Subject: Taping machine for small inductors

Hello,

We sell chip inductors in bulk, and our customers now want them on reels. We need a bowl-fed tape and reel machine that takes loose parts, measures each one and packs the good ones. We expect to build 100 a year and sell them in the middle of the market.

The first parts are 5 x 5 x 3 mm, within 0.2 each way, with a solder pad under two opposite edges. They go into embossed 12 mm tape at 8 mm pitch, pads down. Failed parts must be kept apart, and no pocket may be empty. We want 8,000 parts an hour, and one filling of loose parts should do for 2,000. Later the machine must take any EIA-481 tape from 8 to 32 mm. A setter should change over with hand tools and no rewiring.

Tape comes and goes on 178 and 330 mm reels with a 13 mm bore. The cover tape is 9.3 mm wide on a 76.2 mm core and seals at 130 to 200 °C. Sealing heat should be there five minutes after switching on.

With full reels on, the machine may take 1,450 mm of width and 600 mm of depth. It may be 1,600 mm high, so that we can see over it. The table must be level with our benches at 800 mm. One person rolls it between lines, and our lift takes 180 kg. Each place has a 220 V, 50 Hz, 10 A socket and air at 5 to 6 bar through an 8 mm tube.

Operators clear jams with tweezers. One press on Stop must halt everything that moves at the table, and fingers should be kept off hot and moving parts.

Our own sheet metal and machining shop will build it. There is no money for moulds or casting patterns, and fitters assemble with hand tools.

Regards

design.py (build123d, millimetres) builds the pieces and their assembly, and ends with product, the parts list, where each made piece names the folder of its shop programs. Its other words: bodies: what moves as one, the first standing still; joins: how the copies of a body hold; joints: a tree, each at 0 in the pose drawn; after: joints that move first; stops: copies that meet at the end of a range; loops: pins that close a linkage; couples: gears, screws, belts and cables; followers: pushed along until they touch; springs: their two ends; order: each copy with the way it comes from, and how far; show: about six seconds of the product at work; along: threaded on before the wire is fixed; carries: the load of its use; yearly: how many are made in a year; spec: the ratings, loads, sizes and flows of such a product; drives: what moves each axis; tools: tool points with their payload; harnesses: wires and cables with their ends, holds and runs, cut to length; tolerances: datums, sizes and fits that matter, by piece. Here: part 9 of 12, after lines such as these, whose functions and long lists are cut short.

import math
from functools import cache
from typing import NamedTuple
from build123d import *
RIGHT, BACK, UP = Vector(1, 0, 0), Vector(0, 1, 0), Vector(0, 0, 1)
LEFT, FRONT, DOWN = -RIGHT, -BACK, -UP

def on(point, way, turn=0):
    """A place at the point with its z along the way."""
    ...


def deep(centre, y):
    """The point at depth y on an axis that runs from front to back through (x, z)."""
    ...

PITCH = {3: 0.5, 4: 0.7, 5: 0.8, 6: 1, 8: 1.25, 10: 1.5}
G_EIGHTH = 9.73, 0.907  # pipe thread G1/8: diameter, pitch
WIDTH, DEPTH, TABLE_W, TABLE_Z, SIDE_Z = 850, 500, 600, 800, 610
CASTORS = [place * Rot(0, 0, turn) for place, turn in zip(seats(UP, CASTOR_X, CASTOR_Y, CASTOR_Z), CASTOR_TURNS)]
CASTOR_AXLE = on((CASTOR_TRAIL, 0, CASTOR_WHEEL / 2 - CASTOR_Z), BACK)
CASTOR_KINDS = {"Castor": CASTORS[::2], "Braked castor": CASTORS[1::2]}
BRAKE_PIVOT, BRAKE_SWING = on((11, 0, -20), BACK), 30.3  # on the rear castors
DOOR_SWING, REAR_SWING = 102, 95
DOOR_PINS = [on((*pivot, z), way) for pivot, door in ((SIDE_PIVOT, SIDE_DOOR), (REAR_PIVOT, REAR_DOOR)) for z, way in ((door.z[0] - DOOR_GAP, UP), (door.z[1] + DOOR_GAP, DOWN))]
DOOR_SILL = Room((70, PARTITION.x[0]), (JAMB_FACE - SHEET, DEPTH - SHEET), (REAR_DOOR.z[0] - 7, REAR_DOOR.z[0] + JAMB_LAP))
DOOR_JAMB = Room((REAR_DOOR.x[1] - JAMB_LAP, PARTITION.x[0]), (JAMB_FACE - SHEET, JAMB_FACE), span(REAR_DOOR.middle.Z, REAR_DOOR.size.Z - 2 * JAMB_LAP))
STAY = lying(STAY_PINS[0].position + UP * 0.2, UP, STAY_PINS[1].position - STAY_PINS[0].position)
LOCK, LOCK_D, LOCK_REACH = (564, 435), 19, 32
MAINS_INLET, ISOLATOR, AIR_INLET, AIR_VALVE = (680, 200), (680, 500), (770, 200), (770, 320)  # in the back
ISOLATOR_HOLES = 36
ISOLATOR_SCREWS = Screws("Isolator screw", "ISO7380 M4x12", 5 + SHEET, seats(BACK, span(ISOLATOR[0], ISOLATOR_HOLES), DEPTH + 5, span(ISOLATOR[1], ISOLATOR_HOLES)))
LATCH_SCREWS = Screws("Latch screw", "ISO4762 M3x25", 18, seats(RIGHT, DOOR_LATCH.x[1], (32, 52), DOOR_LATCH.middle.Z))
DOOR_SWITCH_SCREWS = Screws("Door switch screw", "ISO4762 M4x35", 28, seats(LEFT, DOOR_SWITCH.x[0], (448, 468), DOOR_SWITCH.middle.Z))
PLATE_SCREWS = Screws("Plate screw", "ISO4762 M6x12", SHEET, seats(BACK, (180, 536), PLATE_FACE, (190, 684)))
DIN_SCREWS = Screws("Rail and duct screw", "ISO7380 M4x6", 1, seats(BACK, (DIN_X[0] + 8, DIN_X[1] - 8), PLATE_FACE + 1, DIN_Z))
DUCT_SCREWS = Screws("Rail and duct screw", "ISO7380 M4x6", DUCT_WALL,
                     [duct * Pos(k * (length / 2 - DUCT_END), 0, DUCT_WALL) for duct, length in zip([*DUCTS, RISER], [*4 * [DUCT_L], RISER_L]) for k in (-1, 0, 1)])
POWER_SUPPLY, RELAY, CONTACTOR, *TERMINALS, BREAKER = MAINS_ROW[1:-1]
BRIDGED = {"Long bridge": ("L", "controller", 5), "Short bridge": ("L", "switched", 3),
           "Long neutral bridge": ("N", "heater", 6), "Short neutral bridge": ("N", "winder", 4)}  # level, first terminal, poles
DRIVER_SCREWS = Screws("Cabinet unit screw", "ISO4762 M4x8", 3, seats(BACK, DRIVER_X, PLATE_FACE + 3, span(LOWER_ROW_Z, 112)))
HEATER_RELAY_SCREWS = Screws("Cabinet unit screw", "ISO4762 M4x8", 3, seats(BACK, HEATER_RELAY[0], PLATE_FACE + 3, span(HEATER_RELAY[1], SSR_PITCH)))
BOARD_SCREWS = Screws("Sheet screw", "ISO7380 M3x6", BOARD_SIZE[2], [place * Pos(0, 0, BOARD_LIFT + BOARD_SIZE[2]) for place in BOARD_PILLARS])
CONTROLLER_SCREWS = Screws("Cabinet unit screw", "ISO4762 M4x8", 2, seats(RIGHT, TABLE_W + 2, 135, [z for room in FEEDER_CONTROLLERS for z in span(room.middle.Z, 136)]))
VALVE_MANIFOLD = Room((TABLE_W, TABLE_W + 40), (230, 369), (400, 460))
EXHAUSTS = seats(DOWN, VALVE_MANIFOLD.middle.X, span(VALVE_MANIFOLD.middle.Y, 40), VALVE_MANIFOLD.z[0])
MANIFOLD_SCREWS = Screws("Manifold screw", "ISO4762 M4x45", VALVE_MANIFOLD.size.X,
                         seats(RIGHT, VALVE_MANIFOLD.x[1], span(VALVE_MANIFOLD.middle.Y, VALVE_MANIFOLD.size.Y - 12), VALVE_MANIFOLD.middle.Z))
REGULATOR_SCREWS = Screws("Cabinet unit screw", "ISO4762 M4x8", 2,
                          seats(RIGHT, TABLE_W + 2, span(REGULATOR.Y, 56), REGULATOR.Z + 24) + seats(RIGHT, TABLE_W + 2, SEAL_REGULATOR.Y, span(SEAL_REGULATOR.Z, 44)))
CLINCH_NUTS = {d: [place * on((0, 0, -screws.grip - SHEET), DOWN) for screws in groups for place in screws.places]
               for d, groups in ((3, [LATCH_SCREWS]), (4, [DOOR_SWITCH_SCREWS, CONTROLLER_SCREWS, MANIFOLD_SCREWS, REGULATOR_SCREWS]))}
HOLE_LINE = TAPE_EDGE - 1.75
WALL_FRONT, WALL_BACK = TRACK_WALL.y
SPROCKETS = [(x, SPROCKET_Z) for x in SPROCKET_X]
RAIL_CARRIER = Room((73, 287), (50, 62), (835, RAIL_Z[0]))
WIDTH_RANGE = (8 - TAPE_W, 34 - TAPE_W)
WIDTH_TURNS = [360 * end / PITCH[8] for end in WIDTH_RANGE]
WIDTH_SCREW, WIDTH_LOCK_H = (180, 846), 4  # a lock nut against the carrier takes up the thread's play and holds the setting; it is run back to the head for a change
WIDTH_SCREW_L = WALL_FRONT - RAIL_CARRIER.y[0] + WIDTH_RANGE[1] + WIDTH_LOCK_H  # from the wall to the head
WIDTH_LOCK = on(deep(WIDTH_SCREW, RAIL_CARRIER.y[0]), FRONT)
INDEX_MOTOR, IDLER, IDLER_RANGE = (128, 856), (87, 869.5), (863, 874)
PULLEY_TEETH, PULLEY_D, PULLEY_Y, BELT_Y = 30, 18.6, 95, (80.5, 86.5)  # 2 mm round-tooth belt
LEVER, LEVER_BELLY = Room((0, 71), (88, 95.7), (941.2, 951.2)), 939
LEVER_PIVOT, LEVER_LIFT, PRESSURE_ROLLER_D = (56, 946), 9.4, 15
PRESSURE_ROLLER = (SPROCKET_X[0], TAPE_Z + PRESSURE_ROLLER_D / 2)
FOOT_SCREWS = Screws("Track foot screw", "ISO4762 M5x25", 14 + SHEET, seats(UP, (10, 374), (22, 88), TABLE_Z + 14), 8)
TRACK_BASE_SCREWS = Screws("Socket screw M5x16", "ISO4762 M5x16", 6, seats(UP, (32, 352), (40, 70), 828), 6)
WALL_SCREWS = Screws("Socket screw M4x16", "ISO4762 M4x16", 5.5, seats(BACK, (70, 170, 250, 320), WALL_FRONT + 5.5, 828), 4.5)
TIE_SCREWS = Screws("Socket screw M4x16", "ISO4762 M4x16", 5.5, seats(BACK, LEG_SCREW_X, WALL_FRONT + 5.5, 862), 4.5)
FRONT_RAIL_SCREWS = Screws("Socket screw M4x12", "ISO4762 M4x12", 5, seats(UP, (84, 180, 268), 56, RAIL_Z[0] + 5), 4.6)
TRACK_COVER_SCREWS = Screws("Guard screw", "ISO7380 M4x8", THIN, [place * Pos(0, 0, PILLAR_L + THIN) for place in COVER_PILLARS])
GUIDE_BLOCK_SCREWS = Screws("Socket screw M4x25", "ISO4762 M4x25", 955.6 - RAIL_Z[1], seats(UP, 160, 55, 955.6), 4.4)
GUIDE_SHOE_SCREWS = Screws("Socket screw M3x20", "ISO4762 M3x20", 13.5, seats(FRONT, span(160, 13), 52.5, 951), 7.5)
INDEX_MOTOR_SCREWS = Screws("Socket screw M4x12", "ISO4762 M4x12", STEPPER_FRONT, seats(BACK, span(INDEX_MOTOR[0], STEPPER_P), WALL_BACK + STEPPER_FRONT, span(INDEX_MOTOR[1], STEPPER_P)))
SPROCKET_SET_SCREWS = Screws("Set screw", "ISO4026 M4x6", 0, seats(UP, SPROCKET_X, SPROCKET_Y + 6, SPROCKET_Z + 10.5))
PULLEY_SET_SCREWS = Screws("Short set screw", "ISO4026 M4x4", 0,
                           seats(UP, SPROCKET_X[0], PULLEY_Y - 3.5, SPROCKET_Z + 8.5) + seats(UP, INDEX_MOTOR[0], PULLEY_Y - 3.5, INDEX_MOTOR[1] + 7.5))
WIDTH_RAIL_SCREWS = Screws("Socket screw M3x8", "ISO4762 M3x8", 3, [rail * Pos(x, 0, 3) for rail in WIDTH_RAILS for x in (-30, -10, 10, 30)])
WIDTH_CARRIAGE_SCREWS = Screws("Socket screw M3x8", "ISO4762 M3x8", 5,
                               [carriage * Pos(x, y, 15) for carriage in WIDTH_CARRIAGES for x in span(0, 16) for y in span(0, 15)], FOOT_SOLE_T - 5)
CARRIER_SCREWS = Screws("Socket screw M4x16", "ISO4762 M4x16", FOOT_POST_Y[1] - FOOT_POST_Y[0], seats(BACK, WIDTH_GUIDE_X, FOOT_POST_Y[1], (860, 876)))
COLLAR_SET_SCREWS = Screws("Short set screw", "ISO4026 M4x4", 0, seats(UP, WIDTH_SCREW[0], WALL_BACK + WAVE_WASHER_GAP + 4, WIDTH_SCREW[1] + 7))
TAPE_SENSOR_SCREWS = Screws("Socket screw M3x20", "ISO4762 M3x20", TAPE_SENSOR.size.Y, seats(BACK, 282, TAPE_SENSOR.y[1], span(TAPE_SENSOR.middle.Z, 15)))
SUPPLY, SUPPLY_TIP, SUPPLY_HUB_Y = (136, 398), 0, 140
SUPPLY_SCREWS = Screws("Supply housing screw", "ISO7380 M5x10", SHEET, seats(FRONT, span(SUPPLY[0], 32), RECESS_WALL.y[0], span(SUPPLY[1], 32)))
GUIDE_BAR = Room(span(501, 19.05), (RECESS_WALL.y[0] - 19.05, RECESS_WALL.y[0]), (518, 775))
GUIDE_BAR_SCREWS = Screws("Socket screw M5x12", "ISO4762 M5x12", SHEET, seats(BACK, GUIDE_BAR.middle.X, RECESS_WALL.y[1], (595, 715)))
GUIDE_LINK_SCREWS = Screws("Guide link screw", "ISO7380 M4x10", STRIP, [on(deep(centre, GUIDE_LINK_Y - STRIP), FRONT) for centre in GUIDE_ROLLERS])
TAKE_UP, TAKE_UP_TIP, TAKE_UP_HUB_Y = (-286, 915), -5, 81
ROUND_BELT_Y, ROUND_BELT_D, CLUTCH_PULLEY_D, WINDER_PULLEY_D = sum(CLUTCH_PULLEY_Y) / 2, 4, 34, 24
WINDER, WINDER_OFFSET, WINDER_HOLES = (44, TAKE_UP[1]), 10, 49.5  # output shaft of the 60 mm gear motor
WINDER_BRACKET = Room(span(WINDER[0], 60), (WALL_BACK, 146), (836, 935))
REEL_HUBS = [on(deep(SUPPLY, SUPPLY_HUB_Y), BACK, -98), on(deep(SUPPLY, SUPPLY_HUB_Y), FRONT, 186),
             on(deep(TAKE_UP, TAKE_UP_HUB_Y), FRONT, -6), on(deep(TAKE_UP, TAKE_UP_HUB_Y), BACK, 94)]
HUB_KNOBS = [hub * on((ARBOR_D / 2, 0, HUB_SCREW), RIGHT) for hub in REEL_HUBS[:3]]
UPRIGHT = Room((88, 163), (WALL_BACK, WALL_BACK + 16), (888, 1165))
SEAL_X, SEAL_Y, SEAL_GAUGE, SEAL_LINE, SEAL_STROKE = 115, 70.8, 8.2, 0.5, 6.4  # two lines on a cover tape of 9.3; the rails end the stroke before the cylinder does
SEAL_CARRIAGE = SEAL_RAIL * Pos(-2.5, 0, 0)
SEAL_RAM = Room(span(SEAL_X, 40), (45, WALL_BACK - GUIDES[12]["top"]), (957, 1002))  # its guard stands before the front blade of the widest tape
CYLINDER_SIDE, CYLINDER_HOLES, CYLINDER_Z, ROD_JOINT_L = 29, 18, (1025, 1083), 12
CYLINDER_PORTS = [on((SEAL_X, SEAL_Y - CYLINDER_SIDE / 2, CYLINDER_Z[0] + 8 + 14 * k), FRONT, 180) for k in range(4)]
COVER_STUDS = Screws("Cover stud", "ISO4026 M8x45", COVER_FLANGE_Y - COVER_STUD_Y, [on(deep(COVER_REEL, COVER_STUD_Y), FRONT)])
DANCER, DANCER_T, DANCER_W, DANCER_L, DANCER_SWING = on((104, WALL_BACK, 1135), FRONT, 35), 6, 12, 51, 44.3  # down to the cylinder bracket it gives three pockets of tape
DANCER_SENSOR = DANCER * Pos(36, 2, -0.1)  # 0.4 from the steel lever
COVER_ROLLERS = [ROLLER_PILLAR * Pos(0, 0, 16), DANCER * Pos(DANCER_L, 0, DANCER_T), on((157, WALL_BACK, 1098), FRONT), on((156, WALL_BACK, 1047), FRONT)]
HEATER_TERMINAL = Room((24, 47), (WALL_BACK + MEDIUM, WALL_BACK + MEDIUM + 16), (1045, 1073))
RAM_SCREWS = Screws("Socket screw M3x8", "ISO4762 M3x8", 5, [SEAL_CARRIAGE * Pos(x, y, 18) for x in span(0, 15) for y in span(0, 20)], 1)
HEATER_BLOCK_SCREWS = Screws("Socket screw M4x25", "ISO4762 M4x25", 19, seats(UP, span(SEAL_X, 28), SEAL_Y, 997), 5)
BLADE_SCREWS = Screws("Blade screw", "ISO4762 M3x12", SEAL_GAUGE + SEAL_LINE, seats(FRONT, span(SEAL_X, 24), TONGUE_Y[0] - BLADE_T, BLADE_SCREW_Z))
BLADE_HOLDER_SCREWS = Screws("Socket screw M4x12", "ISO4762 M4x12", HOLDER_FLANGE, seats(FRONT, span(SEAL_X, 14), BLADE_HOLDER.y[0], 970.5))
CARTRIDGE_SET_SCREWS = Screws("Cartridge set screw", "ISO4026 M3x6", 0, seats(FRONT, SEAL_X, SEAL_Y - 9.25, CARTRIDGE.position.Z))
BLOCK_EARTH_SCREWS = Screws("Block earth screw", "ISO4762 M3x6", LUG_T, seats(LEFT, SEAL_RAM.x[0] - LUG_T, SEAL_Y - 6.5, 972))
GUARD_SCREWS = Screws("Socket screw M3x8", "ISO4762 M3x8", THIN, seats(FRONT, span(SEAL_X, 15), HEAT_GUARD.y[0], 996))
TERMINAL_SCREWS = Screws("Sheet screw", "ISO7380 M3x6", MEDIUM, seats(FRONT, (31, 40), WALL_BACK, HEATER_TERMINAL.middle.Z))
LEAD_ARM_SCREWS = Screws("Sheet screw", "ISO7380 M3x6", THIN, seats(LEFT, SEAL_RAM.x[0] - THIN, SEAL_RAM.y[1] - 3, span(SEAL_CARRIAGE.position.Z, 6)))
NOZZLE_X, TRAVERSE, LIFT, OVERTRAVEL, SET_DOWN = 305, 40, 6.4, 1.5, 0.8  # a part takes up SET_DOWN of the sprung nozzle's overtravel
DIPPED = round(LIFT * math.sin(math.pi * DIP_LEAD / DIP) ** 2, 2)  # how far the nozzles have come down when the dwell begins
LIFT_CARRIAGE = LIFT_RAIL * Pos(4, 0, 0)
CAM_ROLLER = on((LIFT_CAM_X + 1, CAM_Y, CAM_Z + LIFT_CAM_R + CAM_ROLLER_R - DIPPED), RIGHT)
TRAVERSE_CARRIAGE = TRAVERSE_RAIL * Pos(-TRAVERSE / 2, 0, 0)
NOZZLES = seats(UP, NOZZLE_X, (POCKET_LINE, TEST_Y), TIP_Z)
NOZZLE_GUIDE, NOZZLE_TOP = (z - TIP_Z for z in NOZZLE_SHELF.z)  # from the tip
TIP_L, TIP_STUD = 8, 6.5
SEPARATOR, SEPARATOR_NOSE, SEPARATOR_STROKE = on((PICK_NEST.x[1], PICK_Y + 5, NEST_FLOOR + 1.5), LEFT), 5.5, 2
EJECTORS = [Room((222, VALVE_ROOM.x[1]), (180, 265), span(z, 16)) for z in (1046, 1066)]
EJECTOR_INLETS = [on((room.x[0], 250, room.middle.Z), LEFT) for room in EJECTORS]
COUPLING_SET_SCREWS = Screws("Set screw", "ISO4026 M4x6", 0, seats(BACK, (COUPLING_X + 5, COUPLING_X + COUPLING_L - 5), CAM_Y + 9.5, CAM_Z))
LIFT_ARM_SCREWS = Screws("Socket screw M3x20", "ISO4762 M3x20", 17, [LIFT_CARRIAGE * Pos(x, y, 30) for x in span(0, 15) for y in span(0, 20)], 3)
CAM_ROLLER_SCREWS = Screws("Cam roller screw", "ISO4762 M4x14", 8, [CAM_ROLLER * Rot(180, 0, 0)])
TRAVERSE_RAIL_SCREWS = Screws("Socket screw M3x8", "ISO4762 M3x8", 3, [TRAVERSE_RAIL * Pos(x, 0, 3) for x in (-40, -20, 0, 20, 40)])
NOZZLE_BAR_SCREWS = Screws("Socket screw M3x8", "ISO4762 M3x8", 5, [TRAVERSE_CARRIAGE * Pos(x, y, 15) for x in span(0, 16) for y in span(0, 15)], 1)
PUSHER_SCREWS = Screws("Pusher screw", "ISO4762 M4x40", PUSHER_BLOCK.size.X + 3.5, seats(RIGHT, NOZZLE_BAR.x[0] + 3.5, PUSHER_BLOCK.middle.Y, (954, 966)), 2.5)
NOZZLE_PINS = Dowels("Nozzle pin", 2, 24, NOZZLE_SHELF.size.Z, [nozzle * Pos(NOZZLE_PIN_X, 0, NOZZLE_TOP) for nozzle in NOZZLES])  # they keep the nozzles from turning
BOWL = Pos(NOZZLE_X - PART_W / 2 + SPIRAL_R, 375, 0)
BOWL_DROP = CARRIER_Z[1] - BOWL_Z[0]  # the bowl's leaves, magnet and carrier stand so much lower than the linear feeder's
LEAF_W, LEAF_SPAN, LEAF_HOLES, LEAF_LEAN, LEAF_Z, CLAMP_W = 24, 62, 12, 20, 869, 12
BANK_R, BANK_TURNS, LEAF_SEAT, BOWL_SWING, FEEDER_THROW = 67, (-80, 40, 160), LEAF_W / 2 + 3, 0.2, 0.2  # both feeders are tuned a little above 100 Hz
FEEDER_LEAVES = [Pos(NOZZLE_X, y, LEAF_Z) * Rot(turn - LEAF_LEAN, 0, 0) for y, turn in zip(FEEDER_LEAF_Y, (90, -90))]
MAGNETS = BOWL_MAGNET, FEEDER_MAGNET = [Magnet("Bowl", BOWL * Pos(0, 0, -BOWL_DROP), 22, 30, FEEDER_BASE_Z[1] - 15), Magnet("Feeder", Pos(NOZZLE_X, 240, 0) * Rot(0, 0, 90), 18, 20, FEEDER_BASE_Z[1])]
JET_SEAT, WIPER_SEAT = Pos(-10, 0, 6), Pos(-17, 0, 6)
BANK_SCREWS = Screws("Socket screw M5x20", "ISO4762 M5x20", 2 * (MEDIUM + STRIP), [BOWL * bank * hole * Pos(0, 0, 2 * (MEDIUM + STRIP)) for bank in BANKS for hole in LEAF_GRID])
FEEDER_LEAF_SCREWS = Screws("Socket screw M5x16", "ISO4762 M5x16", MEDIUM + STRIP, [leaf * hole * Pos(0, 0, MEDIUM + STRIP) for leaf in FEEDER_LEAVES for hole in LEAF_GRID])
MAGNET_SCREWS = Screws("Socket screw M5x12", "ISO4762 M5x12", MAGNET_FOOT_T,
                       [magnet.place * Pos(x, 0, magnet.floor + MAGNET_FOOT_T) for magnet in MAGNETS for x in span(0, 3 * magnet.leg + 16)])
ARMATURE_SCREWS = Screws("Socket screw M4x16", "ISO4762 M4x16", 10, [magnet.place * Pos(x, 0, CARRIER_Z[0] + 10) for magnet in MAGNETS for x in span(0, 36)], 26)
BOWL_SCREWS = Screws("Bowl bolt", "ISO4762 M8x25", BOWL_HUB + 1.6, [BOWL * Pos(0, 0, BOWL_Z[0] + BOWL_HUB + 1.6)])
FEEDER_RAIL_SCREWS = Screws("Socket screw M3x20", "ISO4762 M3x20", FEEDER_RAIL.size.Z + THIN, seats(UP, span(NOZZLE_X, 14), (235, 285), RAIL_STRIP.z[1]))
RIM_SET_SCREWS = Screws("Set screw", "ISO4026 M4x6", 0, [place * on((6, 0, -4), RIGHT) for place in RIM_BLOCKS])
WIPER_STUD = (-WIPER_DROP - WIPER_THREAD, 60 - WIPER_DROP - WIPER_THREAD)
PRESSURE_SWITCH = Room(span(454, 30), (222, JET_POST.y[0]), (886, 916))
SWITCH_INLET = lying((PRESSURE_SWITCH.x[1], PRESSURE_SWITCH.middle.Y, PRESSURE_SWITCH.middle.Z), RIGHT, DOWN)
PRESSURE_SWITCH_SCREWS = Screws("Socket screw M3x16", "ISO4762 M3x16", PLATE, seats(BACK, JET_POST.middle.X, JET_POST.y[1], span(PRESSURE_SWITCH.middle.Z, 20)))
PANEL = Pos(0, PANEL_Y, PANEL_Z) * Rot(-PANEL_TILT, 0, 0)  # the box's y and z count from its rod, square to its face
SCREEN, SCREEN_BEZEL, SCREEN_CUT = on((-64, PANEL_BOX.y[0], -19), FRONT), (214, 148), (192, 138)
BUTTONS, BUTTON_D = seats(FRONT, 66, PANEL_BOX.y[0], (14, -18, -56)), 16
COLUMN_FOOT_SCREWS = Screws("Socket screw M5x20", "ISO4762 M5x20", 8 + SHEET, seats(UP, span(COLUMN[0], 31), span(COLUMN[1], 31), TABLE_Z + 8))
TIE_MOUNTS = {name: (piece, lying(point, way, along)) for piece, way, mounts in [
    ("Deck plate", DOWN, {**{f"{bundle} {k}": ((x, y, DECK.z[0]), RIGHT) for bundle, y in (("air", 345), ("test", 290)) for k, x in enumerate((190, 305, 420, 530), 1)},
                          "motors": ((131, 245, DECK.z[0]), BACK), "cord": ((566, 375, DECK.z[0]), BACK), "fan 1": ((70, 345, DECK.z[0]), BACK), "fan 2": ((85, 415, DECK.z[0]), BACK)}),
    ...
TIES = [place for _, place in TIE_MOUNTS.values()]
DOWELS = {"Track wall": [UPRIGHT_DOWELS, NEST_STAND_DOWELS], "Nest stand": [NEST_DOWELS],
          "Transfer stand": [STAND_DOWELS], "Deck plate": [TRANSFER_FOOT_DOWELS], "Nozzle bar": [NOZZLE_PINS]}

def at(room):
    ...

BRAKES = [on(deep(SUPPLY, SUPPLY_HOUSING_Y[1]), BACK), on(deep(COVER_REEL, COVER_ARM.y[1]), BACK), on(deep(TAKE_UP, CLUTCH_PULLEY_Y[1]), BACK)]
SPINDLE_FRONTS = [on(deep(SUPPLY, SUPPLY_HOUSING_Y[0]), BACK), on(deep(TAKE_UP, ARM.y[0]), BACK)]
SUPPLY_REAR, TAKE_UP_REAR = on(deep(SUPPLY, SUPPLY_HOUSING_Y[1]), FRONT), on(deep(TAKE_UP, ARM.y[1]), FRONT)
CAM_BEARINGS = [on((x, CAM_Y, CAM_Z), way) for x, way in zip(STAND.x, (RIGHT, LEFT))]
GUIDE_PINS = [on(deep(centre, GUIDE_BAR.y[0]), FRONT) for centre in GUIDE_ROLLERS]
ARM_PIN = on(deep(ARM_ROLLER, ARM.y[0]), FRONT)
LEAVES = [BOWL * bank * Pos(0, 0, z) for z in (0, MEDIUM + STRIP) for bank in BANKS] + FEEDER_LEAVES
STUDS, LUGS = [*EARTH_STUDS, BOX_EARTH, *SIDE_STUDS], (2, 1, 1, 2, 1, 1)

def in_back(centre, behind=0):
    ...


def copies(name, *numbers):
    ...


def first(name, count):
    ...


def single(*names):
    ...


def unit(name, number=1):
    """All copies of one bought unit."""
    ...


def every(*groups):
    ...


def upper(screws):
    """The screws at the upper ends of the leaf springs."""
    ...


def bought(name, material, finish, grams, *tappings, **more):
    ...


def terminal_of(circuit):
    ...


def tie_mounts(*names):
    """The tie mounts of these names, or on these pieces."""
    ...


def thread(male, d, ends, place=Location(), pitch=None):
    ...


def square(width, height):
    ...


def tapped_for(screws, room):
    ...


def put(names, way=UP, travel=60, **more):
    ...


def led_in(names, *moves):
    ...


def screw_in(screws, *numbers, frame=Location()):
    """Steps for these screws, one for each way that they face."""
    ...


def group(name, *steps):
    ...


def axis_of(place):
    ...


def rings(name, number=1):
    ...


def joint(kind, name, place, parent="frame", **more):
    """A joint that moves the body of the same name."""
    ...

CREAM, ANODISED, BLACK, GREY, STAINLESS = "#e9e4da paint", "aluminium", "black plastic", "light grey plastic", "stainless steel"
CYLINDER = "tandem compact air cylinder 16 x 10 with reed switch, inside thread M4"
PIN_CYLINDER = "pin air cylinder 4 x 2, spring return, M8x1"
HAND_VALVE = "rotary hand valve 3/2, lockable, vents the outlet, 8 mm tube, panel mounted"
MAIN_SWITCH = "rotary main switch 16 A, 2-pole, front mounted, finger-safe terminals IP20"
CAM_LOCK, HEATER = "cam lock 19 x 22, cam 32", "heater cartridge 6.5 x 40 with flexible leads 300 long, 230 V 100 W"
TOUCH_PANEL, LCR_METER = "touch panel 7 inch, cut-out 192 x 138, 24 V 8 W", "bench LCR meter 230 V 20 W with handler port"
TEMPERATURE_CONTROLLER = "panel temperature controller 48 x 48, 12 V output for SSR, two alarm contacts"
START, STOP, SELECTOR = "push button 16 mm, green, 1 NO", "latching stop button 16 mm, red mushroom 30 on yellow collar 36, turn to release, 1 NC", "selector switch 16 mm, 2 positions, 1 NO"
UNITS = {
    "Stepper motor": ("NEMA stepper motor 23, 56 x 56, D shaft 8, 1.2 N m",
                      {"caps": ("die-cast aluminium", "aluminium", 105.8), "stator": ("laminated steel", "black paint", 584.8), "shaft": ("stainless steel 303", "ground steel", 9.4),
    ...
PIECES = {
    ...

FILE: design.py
    **{name: bought(f"self-adhesive foam sealing strip {size}, cut to {length:.0f}", "foam", "black foam", grams)
       for name, size, length, grams in (("Sill seal", "6 x 3", DOOR_SILL.size.X, 1.4), ("Jamb seal", "6 x 3", DOOR_JAMB.size.Z, 1.5), ("Hinge seal", "10 x 10", DOOR_JAMB.size.Z, 8))},
    "Door latch": bought("magnetic push latch 18 x 30 x 60", "ABS", BLACK, 25),
    "Door switch": bought("door interlock switch with plunger, shut while pressed, 24 V 3 A", "PA6-GF30 V0", BLACK, 60),
    "Lock housing": bought(CAM_LOCK, "zinc", "chrome", 28, thread(True, LOCK_D, (0, -20), pitch=1)),
    "Lock nut": bought(CAM_LOCK, "steel", "zinc steel", 3, thread(False, LOCK_D, (0, 3), pitch=1)),
    "Lock cam": bought(CAM_LOCK, "steel", "zinc steel", 30),
    "Filter fan": bought("slim snap-in fan with filter mat, 148 square, 230 V 19 W, 50 m3/h", "ABS V0", GREY, 700),
    "Outlet filter": bought("slim snap-in outlet grille with filter mat, 148 square", "ABS V0", GREY, 160),
    "Mains inlet": bought("IEC appliance inlet C14, 10 A, with fuse T 4 A, snap-in, 2 mm panel", "PA6", BLACK, 17),
    "Inlet boot": bought("insulating boot for a fused C14 inlet", "TPE", "black rubber", 9),
    "Isolator plate": bought(MAIN_SWITCH, "PC V0", "yellow plastic", 12),
    "Isolator knob": bought(MAIN_SWITCH, "PA6", "red plastic", 9),
    "Isolator body": bought(MAIN_SWITCH, "PA6-GF30 V0", BLACK, 80, *[thread(False, 4, (0, -8), hole) for hole in square(ISOLATOR_HOLES, ISOLATOR_HOLES)]),
    "Air inlet": bought("push-in bulkhead union, 8 mm tube, M16x1", "brass", "nickel", 26, thread(True, 16, (0, -20), pitch=1)),
    "Air inlet nut": bought("panel nut M16x1", "brass", "nickel", 4, thread(False, 16, (0, 4), pitch=1)),
    "Air valve body": bought(HAND_VALVE, "PBT", BLACK, 38, thread(True, 16, (0, 6), pitch=1)),
    "Air valve nut": bought(HAND_VALVE, "brass", "nickel", 4, thread(False, 16, (0, 4), pitch=1)),
    "Air valve knob": bought(HAND_VALVE, "acetal (POM)", "red plastic", 12),
    "Silencer": bought("sintered exhaust silencer G1/8", "sintered bronze", "bronze", 8, thread(True, G_EIGHTH[0], (0, -6), pitch=G_EIGHTH[1])),
    "Top-hat rail": bought("top-hat rail 35 x 7.5, 250 long", "steel", "zinc steel", 90),
    "Wiring duct": bought("slotted wiring duct 25 x 60, 330 long", "PVC", "grey plastic", 55),
    "Mains duct": bought("slotted wiring duct 25 x 60, 330 long, opened at the terminals", "PVC", "grey plastic", 48),
    "Riser duct": bought("slotted wiring duct 25 x 60, 568 long", "PVC", "grey plastic", 75),
    "Duct lid": bought("lid for wiring duct 25 wide, 326 long", "PVC", "grey plastic", 19),
    "Riser lid": bought("lid for wiring duct 25 wide, 500 long", "PVC", "grey plastic", 29),
    "Breaker": bought("circuit breaker 2-pole C6 400 V", "PA6-GF30 V0", GREY, 230),
    "Contactor": bought("contactor 3-pole 9 A with 1 NO auxiliary contact, coil 24 V DC with suppressor", "PA6-GF30 V0", GREY, 129.6),
    "Power supply": bought("rail power supply 24 V 5 A 120 W", "PA6-GF30 V0", GREY, 432.3),
    "Rail terminal": bought("three-level rail terminal L, N, PE, 4 mm2 24 A", "PA6-GF30 V0", "grey plastic", 24),
    **{name: bought(f"plug-in bridge for rail terminals, {poles}-pole, 24 A", "copper", "red plastic", poles) for name, (_, _, poles) in BRIDGED.items()},
    "Cable gland": bought("cable gland M12x1.5 for 3 to 6.5", "PA6", BLACK, 4, thread(True, 12, (0, -8), pitch=1.5)),
    "Gland nut": bought("lock nut M12x1.5", "PA6", BLACK, 1, thread(False, 12, (0, 4), pitch=1.5)),
    "Lead bush": bought("rubber cable bush 6 x 2.8 x 12", "rubber", "black rubber", 1),
    "Tape sensor": bought("photoelectric sensor 11 x 18 x 24, distance-setting, spot 1, PNP, 24 V", "PBT", BLACK, 10),
    "End stop": bought("snap-on end clip for 35 mm rail, 8 wide", "PA6 V0", "grey plastic", 7),
    "PLC": bought("PLC CPU, 20 in, 16 transistor out, RS-485, 130 wide, 24 V", "PC V0", "dark grey plastic", 500),
    "Winder relay": bought("interface relay 24 V 6 A", "PA6-GF30 V0", GREY, 29.3),
    "Heater relay cover": bought(UNITS["Heater relay"][0], "PC V0", "clear", 3.5),
    "Stepper driver": bought("stepper driver 24 V DC (20 to 50), 4.2 A, step and direction", "aluminium", "black paint", 280),
    "Feeder controller": bought("vibratory feeder controller 230 V 1.5 A, 40 to 400 Hz, finger-safe terminals", "aluminium", "light grey paint", 600),
    "Valve manifold": bought("manifold with six spring-return pneumatic solenoid valves, two 5/2 with their own supply and four 3/2, 4 mm tube, 24 V DC 2.5 W", "aluminium", ANODISED, 1300,
                             *[thread(False, G_EIGHTH[0], (0, -8), at(VALVE_MANIFOLD).inverse() * port, G_EIGHTH[1]) for port in EXHAUSTS]),
    "Filter regulator": bought("air filter-regulator G1/8 with gauge and bracket, 500 L/min", "aluminium", "dark grey paint", 320),
    "Seal regulator": bought("miniature relieving air regulator 0.5 to 7 bar with gauge and bracket, 4 mm tube", "aluminium", "dark grey paint", 110),
    "Fibre head": bought("coaxial reflective fibre sensor head M4 with lens", "stainless steel", STAINLESS, 4, thread(True, 4, (0, -10))),
    "Beam head": bought("through-beam fibre sensor head M4 with lens", "stainless steel", STAINLESS, 4, thread(True, 4, (0, -10))),
    **{f"{name} fibre head": bought("coaxial reflective fibre sensor head M3, spot 0.5", "stainless steel", STAINLESS, 2, thread(True, 3, (0, -6))) for name in ("Sort", "Hole")},
    "Angled fibre head": bought("reflective fibre sensor head M4, right-angle", "stainless steel", STAINLESS, 5, thread(True, 4, (0, -10))),
    "Coil grommet": bought("rubber grommet, hole 12, passage 8, sheet 1.2", "rubber", "black rubber", 1),
    "Fibre amplifier": bought("fibre sensor amplifier, five channels with window mode and timers, PNP, 24 V", "PC", BLACK, 45),
    "Run-out sensor": bought("photoelectric sensor M12, diffuse, 24 V", "PBT", BLACK, 20, thread(True, 12, (0, -44), pitch=1)),
    "Sensor nut": bought("panel nut M12x1", "brass", "nickel", 4, thread(False, 12, (0, 4), pitch=1)),
    "Dancer sensor": bought("inductive sensor M5, flush, range 0.8, 24 V", "stainless steel", STAINLESS, 4, thread(True, 5, (0, -24), pitch=0.5)),
    "Dancer sensor nut": bought("sensor lock nut M5x0.5", "brass", "nickel", 0.5, thread(False, 5, (0, 2.5), pitch=0.5)),
    "Home sensor": bought("inductive sensor M8, flush, 24 V", "stainless steel", STAINLESS, 12, thread(True, 8, (0, -34), pitch=1)),
    "Home sensor nut": {"bought": "ISO4035 M8x1"},
    "Cartridge heater": bought(HEATER, "stainless steel 304", STAINLESS, 5.6),
    "Cartridge heater plug": bought(HEATER, "ceramic", "white ceramic", 0.17),
    "Cartridge heater leads": bought(HEATER, "copper", "white fibre sleeve", 0.2),
    "Thermocouple": bought("screw-in thermocouple K, M4, 400 C", "stainless steel", STAINLESS, 1.8, thread(True, 4, (0, -10))),
    "Thermal fuse": bought("thermal fuse 260 C, 250 V 2 A, in a ceramic tube 4.2 x 22", "ceramic", "white ceramic", 1),
    "Rod joint": bought("floating joint for air cylinder, M4 studs", "brass", "brass", 10, thread(True, 4, (0, -7)), thread(True, 4, (ROD_JOINT_L, ROD_JOINT_L + 7))),
    "Seal cylinder body": bought(CYLINDER, "aluminium", ANODISED, 110,
                                 *[thread(False, 4, (0, -8), hole * Pos(0, 0, CYLINDER_Z[1] - CYLINDER_Z[0])) for hole in square(CYLINDER_HOLES, CYLINDER_HOLES)],
                                 *[thread(False, 5, (0, -4.5), Pos(-SEAL_X, -SEAL_Y, -CYLINDER_Z[0]) * port) for port in CYLINDER_PORTS]),
    "Seal cylinder rod": bought(CYLINDER, "stainless steel", STAINLESS, 13, thread(False, 4, (0, 10), Pos(0, 0, SEAL_RAM.z[1] + ROD_JOINT_L - CYLINDER_Z[0]))),
    "Throttle": bought("one-way flow control elbow M5, 4 mm tube, 10 bar", "PBT on brass", BLACK, 8, thread(True, 5, (0, -4))),
    "Air elbow": bought("miniature push-in elbow fitting, M5 to 4 mm tube", "PBT on brass", "nickel", 5, thread(True, 5, (0, -4))),
    "Hose barb": bought("hose barb M3 for 2.5 mm bore", "brass", "nickel", 0.5, thread(True, 3, (0, -3))),
    "Jet barb": bought("hose barb M3 for 2 mm bore", "brass", "nickel", 0.5, thread(True, 3, (0, -3))),
    "Nozzle cap": bought("hose barb with inside thread M4, for 2.5 mm bore", "aluminium", "#222222 anodised aluminium", 2, thread(False, 4, (0, 6))),
    "Wiper stud": bought("threaded stud DIN 976 M5 x 60", "brass", "brass", 8, thread(True, 5, WIPER_STUD[::-1])), "Wiper nut": {"bought": "ISO4032 M5"},
    "Jet tube": bought("air jet tube 2.5 x 40, M5, slanted orifice 0.8, barb for 2 mm bore", "brass", "brass", 3, thread(True, 5, (0, -6))),
    "Needle valve": bought("needle valve cartridge M5", "brass", "brass", 4, thread(True, 5, (0, -4.5))),
    "Temperature controller": bought(TEMPERATURE_CONTROLLER, "PC V0", BLACK, 115),
    "Temperature controller keys": bought(TEMPERATURE_CONTROLLER, "PET", "#6f8f80 plastic", 1),
    "Temperature controller clamp": bought("push-on ratchet clip for a 45 x 45 case", "acetal (POM)", "white plastic", 4),
    "Heater terminal": bought("porcelain terminal block, 3-pole, 250 V 10 A", "porcelain", "white plastic", 23, *tapped_for(TERMINAL_SCREWS, HEATER_TERMINAL)),
    "Test contact": bought("spring test contact 1 x 16 with shoulder, 0.2 N, gold-plated, 3 A", "brass", "gold", 0.1),
    "Contact receptacle": bought("receptacle 1.32 x 17 for a spring test contact, solder cup, gold-plated", "phosphor bronze", "gold", 0.1),
    "Separator body": bought(PIN_CYLINDER, "brass", "nickel", 7, thread(True, 8, (0, SEPARATOR_NOSE), pitch=1)),
    "Separator pin": bought(PIN_CYLINDER, "stainless steel", STAINLESS, 0.3),
    "Ejector": bought("vacuum ejector with supply and blow-off valves, filter and switch, 24 V, 7 L/min", "PBT",
                      BLACK, 70, thread(False, 5, (0, -4.5), at(EJECTORS[0]).inverse() * EJECTOR_INLETS[0])),
    "Pressure switch": bought("digital air pressure switch 30 x 30, 10 bar, 24 V", "PBT", "#8a8fa6 plastic", 45, *tapped_for(PRESSURE_SWITCH_SCREWS, PRESSURE_SWITCH),
                              thread(False, 5, (0, -4.5), at(PRESSURE_SWITCH).inverse() * SWITCH_INLET)),
    "Reject bin": bought("small parts bin 128 x 120 x 66", "PP", "#101c9c plastic", 105),
    "Touch panel": bought(TOUCH_PANEL, "PC-ABS V0", "#6c6a6a plastic", 620),
    "Touch panel face": bought(TOUCH_PANEL, "PET", "#cfcfd2 plastic", 18),
    "Touch panel screen": bought(TOUCH_PANEL, "PET", "#c9d3ea plastic", 8),
    "Touch panel clamp": bought("push-on ratchet clip for a 192 x 138 case", "PA6", BLACK, 13),
    **{f"{name} body": bought(sold_as, "PA6 V0", finish, grams, thread(True, BUTTON_D, (0, -14), pitch=1))
       for name, sold_as, finish, grams in (("Start button", START, BLACK, 9), ("Stop button", STOP, "yellow plastic", 13), ("Selector", SELECTOR, BLACK, 9))},
    "Start button cap": bought(START, "PC", "#45d050 plastic", 1.5),
    "Stop button cap": bought(STOP, "PC", "#e8404a plastic", 9),
    "Selector knob": bought(SELECTOR, "PA6", BLACK, 4),
    "Button nut": bought("panel nut M16x1, plastic", "PA6", BLACK, 0.5, thread(False, BUTTON_D, (0, 4), pitch=1)),
    "Meter case": bought(LCR_METER, "steel", "#b4b4b4 paint", 2950),
    "Meter screen": bought(LCR_METER, "acrylic", BLACK, 10),

    "Meter keys": bought(LCR_METER, "ABS", "#c6c4c0 plastic", 15),
    "Test plug": bought("BNC plug with boot", "brass", "nickel", 16),
}
PIECES["Width screw"]["threads"] = [thread(True, 8, (0, WIDTH_SCREW_L - 2))]
PIECES["Rail carrier"]["threads"] = [thread(False, 8, (0, RAIL_CARRIER.size.Y), at(RAIL_CARRIER).inverse() * on(deep(WIDTH_SCREW, RAIL_CARRIER.y[0]), BACK))]
PIECES["Upright"]["threads"] = [thread(False, 5, (0.1, 0.1 - UPRIGHT.size.Y), at(UPRIGHT).inverse() * DANCER_SENSOR, pitch=0.5)]
PIECES["Nozzle"]["threads"] = [thread(False, 5, (TIP_L, TIP_L + TIP_STUD + 1.5))]
PIECES["Nozzle tip"]["threads"] = [thread(True, 5, (TIP_L + 1.3, TIP_L + TIP_STUD))]
PIECES["Guide pin"]["threads"] = [thread(True, 8, (-2, -11))]
PIECES["Rim block"]["threads"] = [thread(False, 5, (-6, 0), seat) for seat in (JET_SEAT, WIPER_SEAT)]
PIECES["Guide bar"]["threads"] = [thread(False, 8, (0, -13), at(GUIDE_BAR).inverse() * pin) for pin in GUIDE_PINS]

CARTRIDGE_PARTS = single("Cartridge heater", "Cartridge heater plug", "Cartridge heater leads")
CASTOR_PARTS = [{part: f"{name} {part}-{k}" for part in ("stem", "fork", "wheel", "pedal") if f"{name} {part}" in PIECES} for k in (1, 2) for name in CASTOR_KINDS]
BODIES = {
    "frame": ["Base pan-1"],
    "index": single("Knob shaft", "Sprocket", "Set screw", "Sprocket pulley", "Short set screw", "Hand knob", "Knob set screw", "Bearing spring") + first("Sprocket bearing inner", 2),
    "infeed": ["Infeed shaft-1", "Sprocket-2", "Set screw-2", "Bearing spring-2"] + copies("Sprocket bearing inner", 3, 4),
    "index motor": ["Stepper motor shaft-1", "Motor pulley-1", "Short set screw-2"],
    "idler": ["Idler outer-1"],
    "width screw": single("Width screw", "Set collar") + every(COLLAR_SET_SCREWS),
    "width lock": ["Width lock nut-1"],
    "track width": single("Rail carrier", "Front rail", "Track cover", "Guide block", "Guide shoe", "Tape sensor", "Lead bush") + first("Cover pillar", 2)
    + first("Width carriage", 2) + first("Carrier foot", 2) + every(WIDTH_CARRIAGE_SCREWS, CARRIER_SCREWS)
    + every(FRONT_RAIL_SCREWS, TRACK_COVER_SCREWS, GUIDE_BLOCK_SCREWS, GUIDE_SHOE_SCREWS, TAPE_SENSOR_SCREWS) + tie_mounts("Rail carrier"),
    "pressure lever": ["Pressure lever-1", "Pressure roller pin-1", "Spring post-2"],
    "pressure roller": ["Pressure roller-1"],
    "carrier supply": single("Supply spindle", "Spindle bearing inner", "Supply bearing inner", "Drive washer", "Brake spring", "Brake nut"),
    "rear supply hub": single("Reel hub", "Hub knob", "Drive pin"), "supply hub": ["Reel hub-2", "Hub knob-2"], "take-up hub": ["Reel hub-3", "Hub knob-3"],
    "cover supply": single("Cover spindle", "Cover core", "Cover cap") + every(COVER_STUDS) + first("Cover disc", 2) + ["Drive washer-2", "Brake spring-2", "Brake nut-2"],
    "take-up": single("Take-up spindle", "One-way bearing inner", "Clutch shim", "Clutch sleeve", "Hub set screw") + copies("Drive washer", 3, 4)
    + ["Spindle bearing inner-2", "Reel hub-4", "Drive pin-2", "Brake spring-3", "Brake nut-3"],
    "clutch": single("Clutch pulley", "Clutch bush") + copies("Felt washer", 3, 4),
    "winder": single("Winder motor shaft", "Winder pulley", "Winder set screw"),
    "seal": single("Seal carriage", "Seal ram", "Insulator", "Heater block", "Blade holder", "Thermocouple", "Thermal fuse", "Lead arm", "Heat guard", "Rod joint", "Seal cylinder rod")
    + CARTRIDGE_PARTS + first("Seal blade", 2)
    + first("Blade nut", 2) + ["Spring post-10"] + every(RAM_SCREWS, HEATER_BLOCK_SCREWS, BLADE_HOLDER_SCREWS, BLADE_SCREWS, CARTRIDGE_SET_SCREWS, BLOCK_EARTH_SCREWS, GUARD_SCREWS, LEAD_ARM_SCREWS),
    "dancer": ["Dancer lever-1", "Roller pin-2", "Spring post-4"],
    "camshaft": single("Camshaft", "Camshaft shim", "Coupling", "Cam key", "Traverse cam", "Cam spacer", "Lift cam", "Cam washer", "Cam nut") + first("Cam bearing inner", 2)
    + ["Cam bearing spacer-1", "Stepper motor shaft-2"] + every(COUPLING_SET_SCREWS),
    "lift": single("Lift carriage", "Lift arm", "Cam roller inner", "Cam roller spacer", "Traverse rail") + copies("Spring post", 6, 7) + every(LIFT_ARM_SCREWS, CAM_ROLLER_SCREWS,
                                                                                                                                                TRAVERSE_RAIL_SCREWS),
    "cam roller": ["Cam roller outer-1"],
    "traverse": single("Traverse carriage", "Nozzle bar", "Pusher", "Pusher block") + ["Spring post-8"] + first("Nozzle bush", 4) + every(NOZZLE_BAR_SCREWS, PUSHER_SCREWS, NOZZLE_PINS),
    **{f"nozzle {k}": [f"Nozzle-{k}", f"Nozzle tip-{k}", f"Nozzle cap-{k}"] for k in (1, 2)},
    "separator": ["Separator pin-1"],
    "bowl": single("Bowl carrier", "Bowl", "Bowl washer",
                   "Bowl armature") + ARMATURE_SCREWS.copies[:2] + first("Leaf clamp", 12)[1::2] + upper(BANK_SCREWS) + first("Rim block", 3) + first("Jet tube", 2)
    + single("Wiper stud", "Wiper blade", "Sort fibre head") + first("Wiper nut", 2) + ["Jet barb-4"] + every(BOWL_SCREWS, RIM_SET_SCREWS),
    "linear feeder": single("Feeder bar", "Feeder rail", "Rail strip",
                            "Feeder armature") + ARMATURE_SCREWS.copies[2:] + copies("Leaf clamp", 14, 16) + upper(FEEDER_LEAF_SCREWS) + every(FEEDER_RAIL_SCREWS),
    "isolator": ["Isolator knob-1"], "air valve": ["Air valve knob-1"],
    "side door": ["Side door-1", "Earth stud-6"] + copies("Earth nut", 11, 12),
    "rear door": single("Rear door", "Lock housing", "Lock nut", "Filter fan", "Outlet filter", "Stay boss",
                        "Stay pin") + ["Earth stud-3"] + copies("Earth nut", 5, 6) + tie_mounts("Rear door"),
    "lock": ["Lock cam-1"],
    "door stay": ["Door stay-1"],
    "selector": ["Selector knob-1"], "start": ["Start button cap-1"], "stop": ["Stop button cap-1"],
    "arm roller": ["Arm roller-1"],
    **{f"guide roller {k}": [f"Guide roller-{k}"] for k in (1, 2)},
    **{f"cover roller {k}": [f"Cover roller-{k}"] for k in (1, 2, 3, 4)},
    **{f"{body} {k}": [parts[part]] for k, parts in enumerate(CASTOR_PARTS, 1) for body, part in (("castor", "fork"), ("wheel", "wheel"), ("wheel brake", "pedal")) if part in parts},
}

JOINTS = [
    joint("hinge", "index", on(deep(SPROCKETS[0], HOLE_LINE), FRONT)),
    joint("hinge", "infeed", on(deep(SPROCKETS[1], HOLE_LINE), FRONT)),
    joint("hinge", "index motor", on(deep(INDEX_MOTOR, WALL_BACK), FRONT)),
    joint("hinge", "idler", on(deep(IDLER, BELT_Y[1]), FRONT)),
    joint("hinge", "width screw", on(deep(WIDTH_SCREW, WALL_FRONT), BACK), range=WIDTH_TURNS, after={"width lock": WIDTH_TURNS[1]}),
    joint("slide", "track width", on(deep(WIDTH_SCREW, RAIL_CARRIER.middle.Y), FRONT), range=WIDTH_RANGE, after={"width lock": WIDTH_TURNS[1]}),
    joint("screw", "width lock", WIDTH_LOCK, "width screw", range=[0, WIDTH_TURNS[1]], pitch=PITCH[8]),
    joint("hinge", "pressure lever", on(deep(LEVER_PIVOT, LEVER.middle.Y), BACK), range=[0, LEVER_LIFT]),
    joint("hinge", "pressure roller", on(deep(PRESSURE_ROLLER, HOLE_LINE), BACK), "pressure lever"),
    joint("hinge", "carrier supply", SPINDLE_FRONTS[0], holds_by=["Felt washer-1", "Drive washer-1"]),
    joint("hinge", "cover supply", BRAKES[1], holds_by=["Felt washer-2", "Drive washer-2"]),
    joint("hinge", "take-up", TAKE_UP_REAR),
    *[joint("slide", name, on(REEL_HUBS[k - 1].position, FRONT), body, range=[0, travel], comes_out=True, holds_by=[f"Hub knob-{k}", f"{spindle}-1"], **more)
      for k, (name, body, spindle, travel, more) in enumerate((
          ("rear supply hub", "carrier supply", "Supply spindle", SUPPLY_HUB_Y - SUPPLY_TIP, {"after": {"supply hub": SUPPLY_HUB_Y - SUPPLY_TIP}}),
          ("supply hub", "carrier supply", "Supply spindle", SUPPLY_HUB_Y - SUPPLY_TIP, {}),
          ("take-up hub", "take-up", "Take-up spindle", TAKE_UP_HUB_Y - TAKE_UP_TIP, {})), 1)],
    joint("hinge", "clutch", on(deep(TAKE_UP, ROUND_BELT_Y), FRONT), "take-up", holds_by=["Felt washer-3", "Drive washer-3"]),
    joint("hinge", "winder", on(deep(WINDER, WINDER_BRACKET.y[1]), FRONT)),
    joint("slide", "seal", on(SEAL_CARRIAGE.position, DOWN), range=[0, SEAL_STROKE]),
    joint("hinge", "dancer", on(DANCER.position, BACK), range=[0, DANCER_SWING]),
    joint("hinge", "camshaft", CAM_BEARINGS[1]),
    joint("slide", "lift", on(LIFT_CARRIAGE.position, UP), range=[round(DIPPED - LIFT, 2), DIPPED]),
    joint("hinge", "cam roller", CAM_ROLLER, "lift"),
    joint("slide", "traverse", on(TRAVERSE_CARRIAGE.position, BACK), "lift", range=[0, TRAVERSE]),
    *[joint("slide", f"nozzle {k}", nozzle * Pos(0, 0, NOZZLE_TOP), "traverse", range=[0, OVERTRAVEL]) for k, nozzle in enumerate(NOZZLES, 1)],
    joint("slide", "separator", SEPARATOR, range=[0, SEPARATOR_STROKE]),
    joint("hinge", "bowl", BOWL * Pos(0, 0, LEAF_Z - BOWL_DROP), range=[-BOWL_SWING, BOWL_SWING], flexes="Leaf spring-1"),
    joint("slide", "linear feeder", FEEDER_LEAVES[0], range=[-FEEDER_THROW, FEEDER_THROW], flexes="Leaf spring-7"),
    joint("hinge", "isolator", on(deep(ISOLATOR, DEPTH), FRONT), range=[0, 90], holds_by=["Isolator body-1", "Isolator knob-1"]),
    joint("hinge", "air valve", on(deep(AIR_VALVE, DEPTH), FRONT), range=[0, 90], holds_by=single("Air valve body", "Air valve knob")),
    joint("hinge", "side door", DOOR_PINS[0], range=[0, DOOR_SWING], holds_by="hand"),
    joint("hinge", "rear door", DOOR_PINS[2], range=[0, REAR_SWING], holds_by="hand", after={"lock": 90}),
    joint("hinge", "door stay", STAY, "rear door"),
    joint("hinge", "lock", in_back(LOCK), "rear door", range=[0, 90], holds_by=["Lock housing-1", "Lock cam-1"]),
    joint("hinge", "selector", PANEL * BUTTONS[2], range=[-60, 0], holds_by=["Selector body-1", "Selector knob-1"]),
    *[joint("slide", name.lower(), PANEL * button, range=[-2, 0], holds_by=single(f"{name} button body", f"{name} button cap")) for name, button in zip(("Start", "Stop"), BUTTONS)],
    joint("hinge", "arm roller", ARM_PIN),
    *[joint("hinge", f"guide roller {k}", pin) for k, pin in enumerate(GUIDE_PINS, 1)],
    *[joint("hinge", f"cover roller {k}", pin, "dancer" if k == 2 else "frame") for k, pin in enumerate(COVER_ROLLERS, 1)],
    *[joint("hinge", f"castor {k}", castor) for k, castor in enumerate(CASTORS, 1)],
    *[joint("hinge", f"wheel {k}", castor * CASTOR_AXLE, f"castor {k}") for k, castor in enumerate(CASTORS, 1)],
    *[joint("hinge", f"wheel brake {k}", CASTORS[k - 1] * BRAKE_PIVOT, f"castor {k}", range=[0, BRAKE_SWING],
            holds_by=[CASTOR_PARTS[k - 1][part] for part in ("fork", "pedal")]) for k in (2, 4)],
]

# The cabinet is TIG welded and ground before it is coated; the deck plate is stitch welded under the table top.
WELDS = [("Base rail-1", "Base pan-1"), ("Base rail-2", "Base pan-1"), *zip(first("Castor pad", 4), 2 * first("Base rail", 2)),
         *[(wall, "Base pan-1") for wall in single("Front shell", "Rear shell", "Partition", "Recess wall")],
         *[(wall, shell) for wall in single("Partition", "Recess wall", "Side top", "Table top") for shell in single("Front shell", "Rear shell")],
         ("Side top-1", "Partition-1"), ("Table top-1", "Partition-1"), ("Deck plate-1", "Table top-1"), ("Deck plate-1", "Recess wall-1"), ("Door jamb-1", "Partition-1"),
         *[(post, plate) for post in first("Frame post", 3) for plate in single("Base pan", "Deck plate")],
         *zip(first("Frame post", 3), single("Rear shell", "Rear shell", "Recess wall")),
         *[(sill, wall) for sill in first("Door sill", 2) for wall in single("Rear shell", "Partition")], ("Stay post-1", "Base pan-1"), ("Stay boss-1", "Rear door-1"),
         *zip(first("Door lug", 4), 2 * ["Front shell-1"] + 2 * ["Rear shell-1"]), *[(boss, "Recess wall-1") for boss in first("Plate boss", 4)],
         *[single(f"{magnet.name} magnet core", f"{magnet.name} magnet foot") for magnet in MAGNETS]]
CLINCHED = first("Latch nut", len(CLINCH_NUTS[3])) + first("Partition nut", len(CLINCH_NUTS[4]))
PRESSED = [*zip(copies("Sprocket bearing outer", 1, 3), first("Track leg", 2)),
           *zip(copies("Sprocket bearing inner", 2, 4), single("Knob shaft", "Infeed shaft")),
           *zip(first("Spindle bearing inner", 2) + single("Supply bearing inner", "One-way bearing inner"), 2 * single("Supply spindle", "Take-up spindle")),
           single("One-way bearing outer", "Take-up arm"), *[(ring, "Camshaft-1") for ring in first("Cam bearing inner", 2)],
           ("Lead bush-1", "Rail carrier-1"), ("Cover bush-1", "Cover arm-1"),
           *zip(first("Drive pin", 2), copies("Reel hub", 1, 4)), single("Clutch sleeve", "Take-up spindle"), single("Clutch bush", "Clutch pulley"),
           *[(bush, "Nozzle bar-1") for bush in first("Nozzle bush", 4)], *zip(first("Test contact", 4), first("Contact receptacle", 4)), single("Inlet boot", "Mains inlet"),
           *[(pin, f"{piece}-1") for piece, groups in DOWELS.items() for pin in every(*groups)],
           *[(insert, "Partition-1") for insert in CLINCHED],
           *zip(first("Earth stud", len(STUDS)), single("Rear shell", "Rear shell", "Rear door", "Heater box", "Side top", "Side door")),
           *[(f"{name}-1", terminal_of(start)) for name, (_, start, _) in BRIDGED.items()]]  # the bridges plug into sprung sockets
GLUED = [("Idler inner-1", "Idler sleeve-1"),  # retaining compound
         *zip(first("Felt washer", 4), single("Supply housing", "Cover arm", "Clutch pulley", "Clutch pulley")),
         *[single(f"{magnet.name} magnet {part}", f"{magnet.name} coil former") for magnet in MAGNETS for part in ("core", "coil")],
         ("Touch panel face-1", "Touch panel-1"), ("Touch panel screen-1", "Touch panel-1"), ("Temperature controller keys-1", "Temperature controller-1"),
         *zip(first("Sill seal", 2), first("Door sill", 2)), ("Jamb seal-1", "Door jamb-1"), ("Hinge seal-1", "Frame post-1"),
         *[(socket, "Test nest-1") for socket in first("Contact receptacle", 4)], single("Thermal fuse", "Heater block"),
         *zip(first("Tie mount", len(TIES)), [f"{piece}-1" for piece, _ in TIE_MOUNTS.values()])]
DUCT_COPIES, DUCT_LIDS = first("Mains duct", 2) + first("Wiring duct", 2) + ["Riser duct-1"], first("Duct lid", 4) + ["Riser lid-1"]
SNAPPED = [("Filter fan-1", "Rear door-1"), ("Outlet filter-1", "Rear door-1"), ("Mains inlet-1", "Rear shell-1"), *zip(first("End stop", 4), copies("Top-hat rail", 1, 1, 2, 2)),
           *zip(DUCT_LIDS, DUCT_COPIES)]
CLAMPED = [("Cross clamp-1", "Column-1"), ("Cross clamp-1", "Panel rod-1"),
           *[single(f"{name} clamp", name) for name in ("Touch panel", "Temperature controller")]]
PANEL_FRONT = axis_of(PANEL * SCREEN)


def sprocket_steps(k):
    return [put(f"Sprocket-{k}", FRONT, 100), *screw_in(SPROCKET_SET_SCREWS, k), put(rings("Sprocket bearing", 2 * k), BACK), put(f"Bearing spring-{k}", FRONT)]


def brake_steps(k):
    return [put(f"{name}-{k}", BACK, 40) for name in ("Felt washer", "Drive washer", "Brake spring", "Brake nut")]


def magnet_steps(k):
    foot, core, former, coil = (f"{MAGNETS[k - 1].name} {part}-1" for part in ("magnet foot", "magnet core", "coil former", "magnet coil"))
    return [group(f"coil {k}", put(former), {"put": [coil], "in_place": "wound"}),
            group(f"magnet {k}", put(foot), put(core), put(f"@coil {k}")), put(f"@magnet {k}"), *screw_in(MAGNET_SCREWS, 2 * k - 1, 2 * k)]


def leaf_steps(k):
    return [put(f"Leaf spring-{k}", axis_of(LEAVES[k - 1])), put(copies("Leaf clamp", 2 * k - 1, 2 * k), axis_of(LEAVES[k - 1]))]


# Threadlocker goes on all set screws, shoulder screws and spring posts, and on every screw of the feeders and the cam-driven slides.
# Both cams and the pusher's face are hardened, and run in grease.
# Each bearing is pressed by its tight ring; the one-way bearing's inner ring stands on a sleeve while the spindle is pressed in.
# Each magnet's gap is set on a feeler, in the play of the leaves' holes, before these are tightened. The endless belts are laid over their pulleys
ORDER = [
    # cabinet
    put("Base pan-1"), put(first("Base rail", 2), DOWN), put(first("Castor pad", 4), DOWN), group("rear shell", put("Rear shell-1"), put(first("Earth stud", 2), BACK)),
    put("@rear shell"), put(copies("Door lug", 3, 4), FRONT),
    group("partition", put("Partition-1"), *[put(insert, axis_of(place)) for insert, place in zip(CLINCHED, CLINCH_NUTS[3] + CLINCH_NUTS[4])]),
    put("@partition", FRONT, 520), put(first("Door sill", 2), FRONT), put("Door jamb-1", FRONT), put("Stay post-1", FRONT),
    put("Front shell-1", UP, 700), put(first("Door lug", 2), BACK), put("Recess wall-1", UP, 700), put(first("Plate boss", 4), BACK), put(first("Frame post", 3), UP, 700),
    group("side top", put("Side top-1"), put("Earth stud-5")), led_in("@side top", UP * 20, RIGHT * 260), group("table", put("Table top-1"), put("Deck plate-1", DOWN)), put("@table"),
    *[put(list(parts.values()), DOWN) for parts in CASTOR_PARTS],
    put(first("Table grommet", 5) + first("Blind grommet", 2)), put(first("Lead grommet", 3), RIGHT),
    led_in(copies("Table grommet", 6, 7, 8, 9) + tie_mounts("Partition"), LEFT * 40, BACK * 300), led_in(tie_mounts("Deck plate"), DOWN * 80, BACK * 300),
    led_in(tie_mounts("table mains"), RIGHT * 100, DOWN * 60, BACK * 240), put(tie_mounts("inlet", "earth"), FRONT, 520),
    led_in([*tie_mounts("Side top"), "Earth nut-9"], DOWN * 100, FRONT * 420), put(tie_mounts("Table top")),
    # carrier supply
    group("supply spindle", put("Supply spindle-1"), put(rings("Spindle bearing"), BACK, 80)),
    group("supply", put("Supply housing-1"), put("@supply spindle", FRONT, 80), put(rings("Supply bearing"), BACK)), put("@supply", BACK, 520), *screw_in(SUPPLY_SCREWS), *brake_steps(1),
    group("pinned hub 1", put("Reel hub-1"), put("Drive pin-1", FRONT)),
    *[step for k, hub in enumerate(("@pinned hub 1", "Reel hub-2"), 1) for step in (put(hub, FRONT, 200), put(f"Hub knob-{k}", axis_of(HUB_KNOBS[k - 1]), 45))],
    put("Guide bar-1", DOWN, 100), *screw_in(GUIDE_BAR_SCREWS), put(first("Guide pin", 2), FRONT, 180), put(first("Guide roller", 2), FRONT, 180), put("Guide link-1", FRONT, 80),
    *screw_in(GUIDE_LINK_SCREWS), group("run-out sensor", put("Run-out sensor-1"), put("Sensor nut-1", FRONT)), put("@run-out sensor", FRONT, 200), put("Sensor nut-2", BACK),
    # electrics and air
    group("electrical plate", put("Mounting plate-1"), put(first("Top-hat rail", 2) + first("Mains duct", 2) + first("Wiring duct", 2), BACK), put("Riser duct-1", BACK, 70),
          *screw_in(DIN_SCREWS), put(every(DUCT_SCREWS), BACK, 70),
          put(first("Board pillar", 6), BACK), put("Interface board-1", BACK), *screw_in(BOARD_SCREWS), put(first("Stepper driver", 2), BACK), *screw_in(DRIVER_SCREWS),
          put(copies("End stop", 1, 3), BACK, 130),
          *[put(copy, RIGHT, 350) for copy in single("Power supply", "Winder relay", "Contactor") + first("Rail terminal", len(TERMINALS)) + single("Breaker", "PLC")],
          put(copies("End stop", 2, 4) + single(*BRIDGED) + tie_mounts("Mounting plate"), BACK, 130),
          put(unit("Heater relay"), BACK), *screw_in(HEATER_RELAY_SCREWS)),
    put("@electrical plate", BACK, 400), *screw_in(PLATE_SCREWS),
    put("Mains inlet-1", BACK), put("Inlet boot-1", FRONT, 520), put("Air inlet-1", BACK), put("Air inlet nut-1", FRONT, 520),
    put("Isolator body-1", FRONT, 520), put(single("Isolator plate", "Isolator knob"), BACK), *screw_in(ISOLATOR_SCREWS),
    put("Air valve body-1", FRONT, 520), put("Air valve nut-1", BACK), put("Air valve knob-1", BACK), group("valves", put("Valve manifold-1"), put(first("Silencer", 2), DOWN)),
    led_in("Filter regulator-1", RIGHT * 30, FRONT * 400), *screw_in(REGULATOR_SCREWS, 1, 2),
    led_in("@valves", RIGHT * 30, FRONT * 400), led_in(every(MANIFOLD_SCREWS), RIGHT * 110, FRONT * 400),
    led_in(first("Feeder controller", 2), RIGHT * 30, FRONT * 250), *screw_in(CONTROLLER_SCREWS),
    led_in("Seal regulator-1", RIGHT * 30, FRONT * 120), *screw_in(REGULATOR_SCREWS, 3, 4),
    led_in("Door latch-1", RIGHT * 30, FRONT * 100), *screw_in(LATCH_SCREWS), led_in("Door switch-1", LEFT * 40, BACK * 100), *screw_in(DOOR_SWITCH_SCREWS),
    *[put(nut, FRONT, 520) for nut in first("Earth nut", 2)], put("Column foot-1"), *screw_in(COLUMN_FOOT_SCREWS),
    # track
    put(first("Track foot", 2)), *screw_in(FOOT_SCREWS), put("Track base-1"), *screw_in(TRACK_BASE_SCREWS), put("Track wall-1", BACK, 30), *screw_in(WALL_SCREWS),
    put(first("Leg tie", 2), FRONT, 100), *screw_in(TIE_SCREWS), put(tie_mounts("Track wall"), BACK),
    put(first("Width rail", 2)), *screw_in(WIDTH_RAIL_SCREWS),
    group("index motor", put(unit("Stepper motor")), put("Motor pulley-1", FRONT), *screw_in(PULLEY_SET_SCREWS, 2)), put("@index motor", BACK), *screw_in(INDEX_MOTOR_SCREWS),
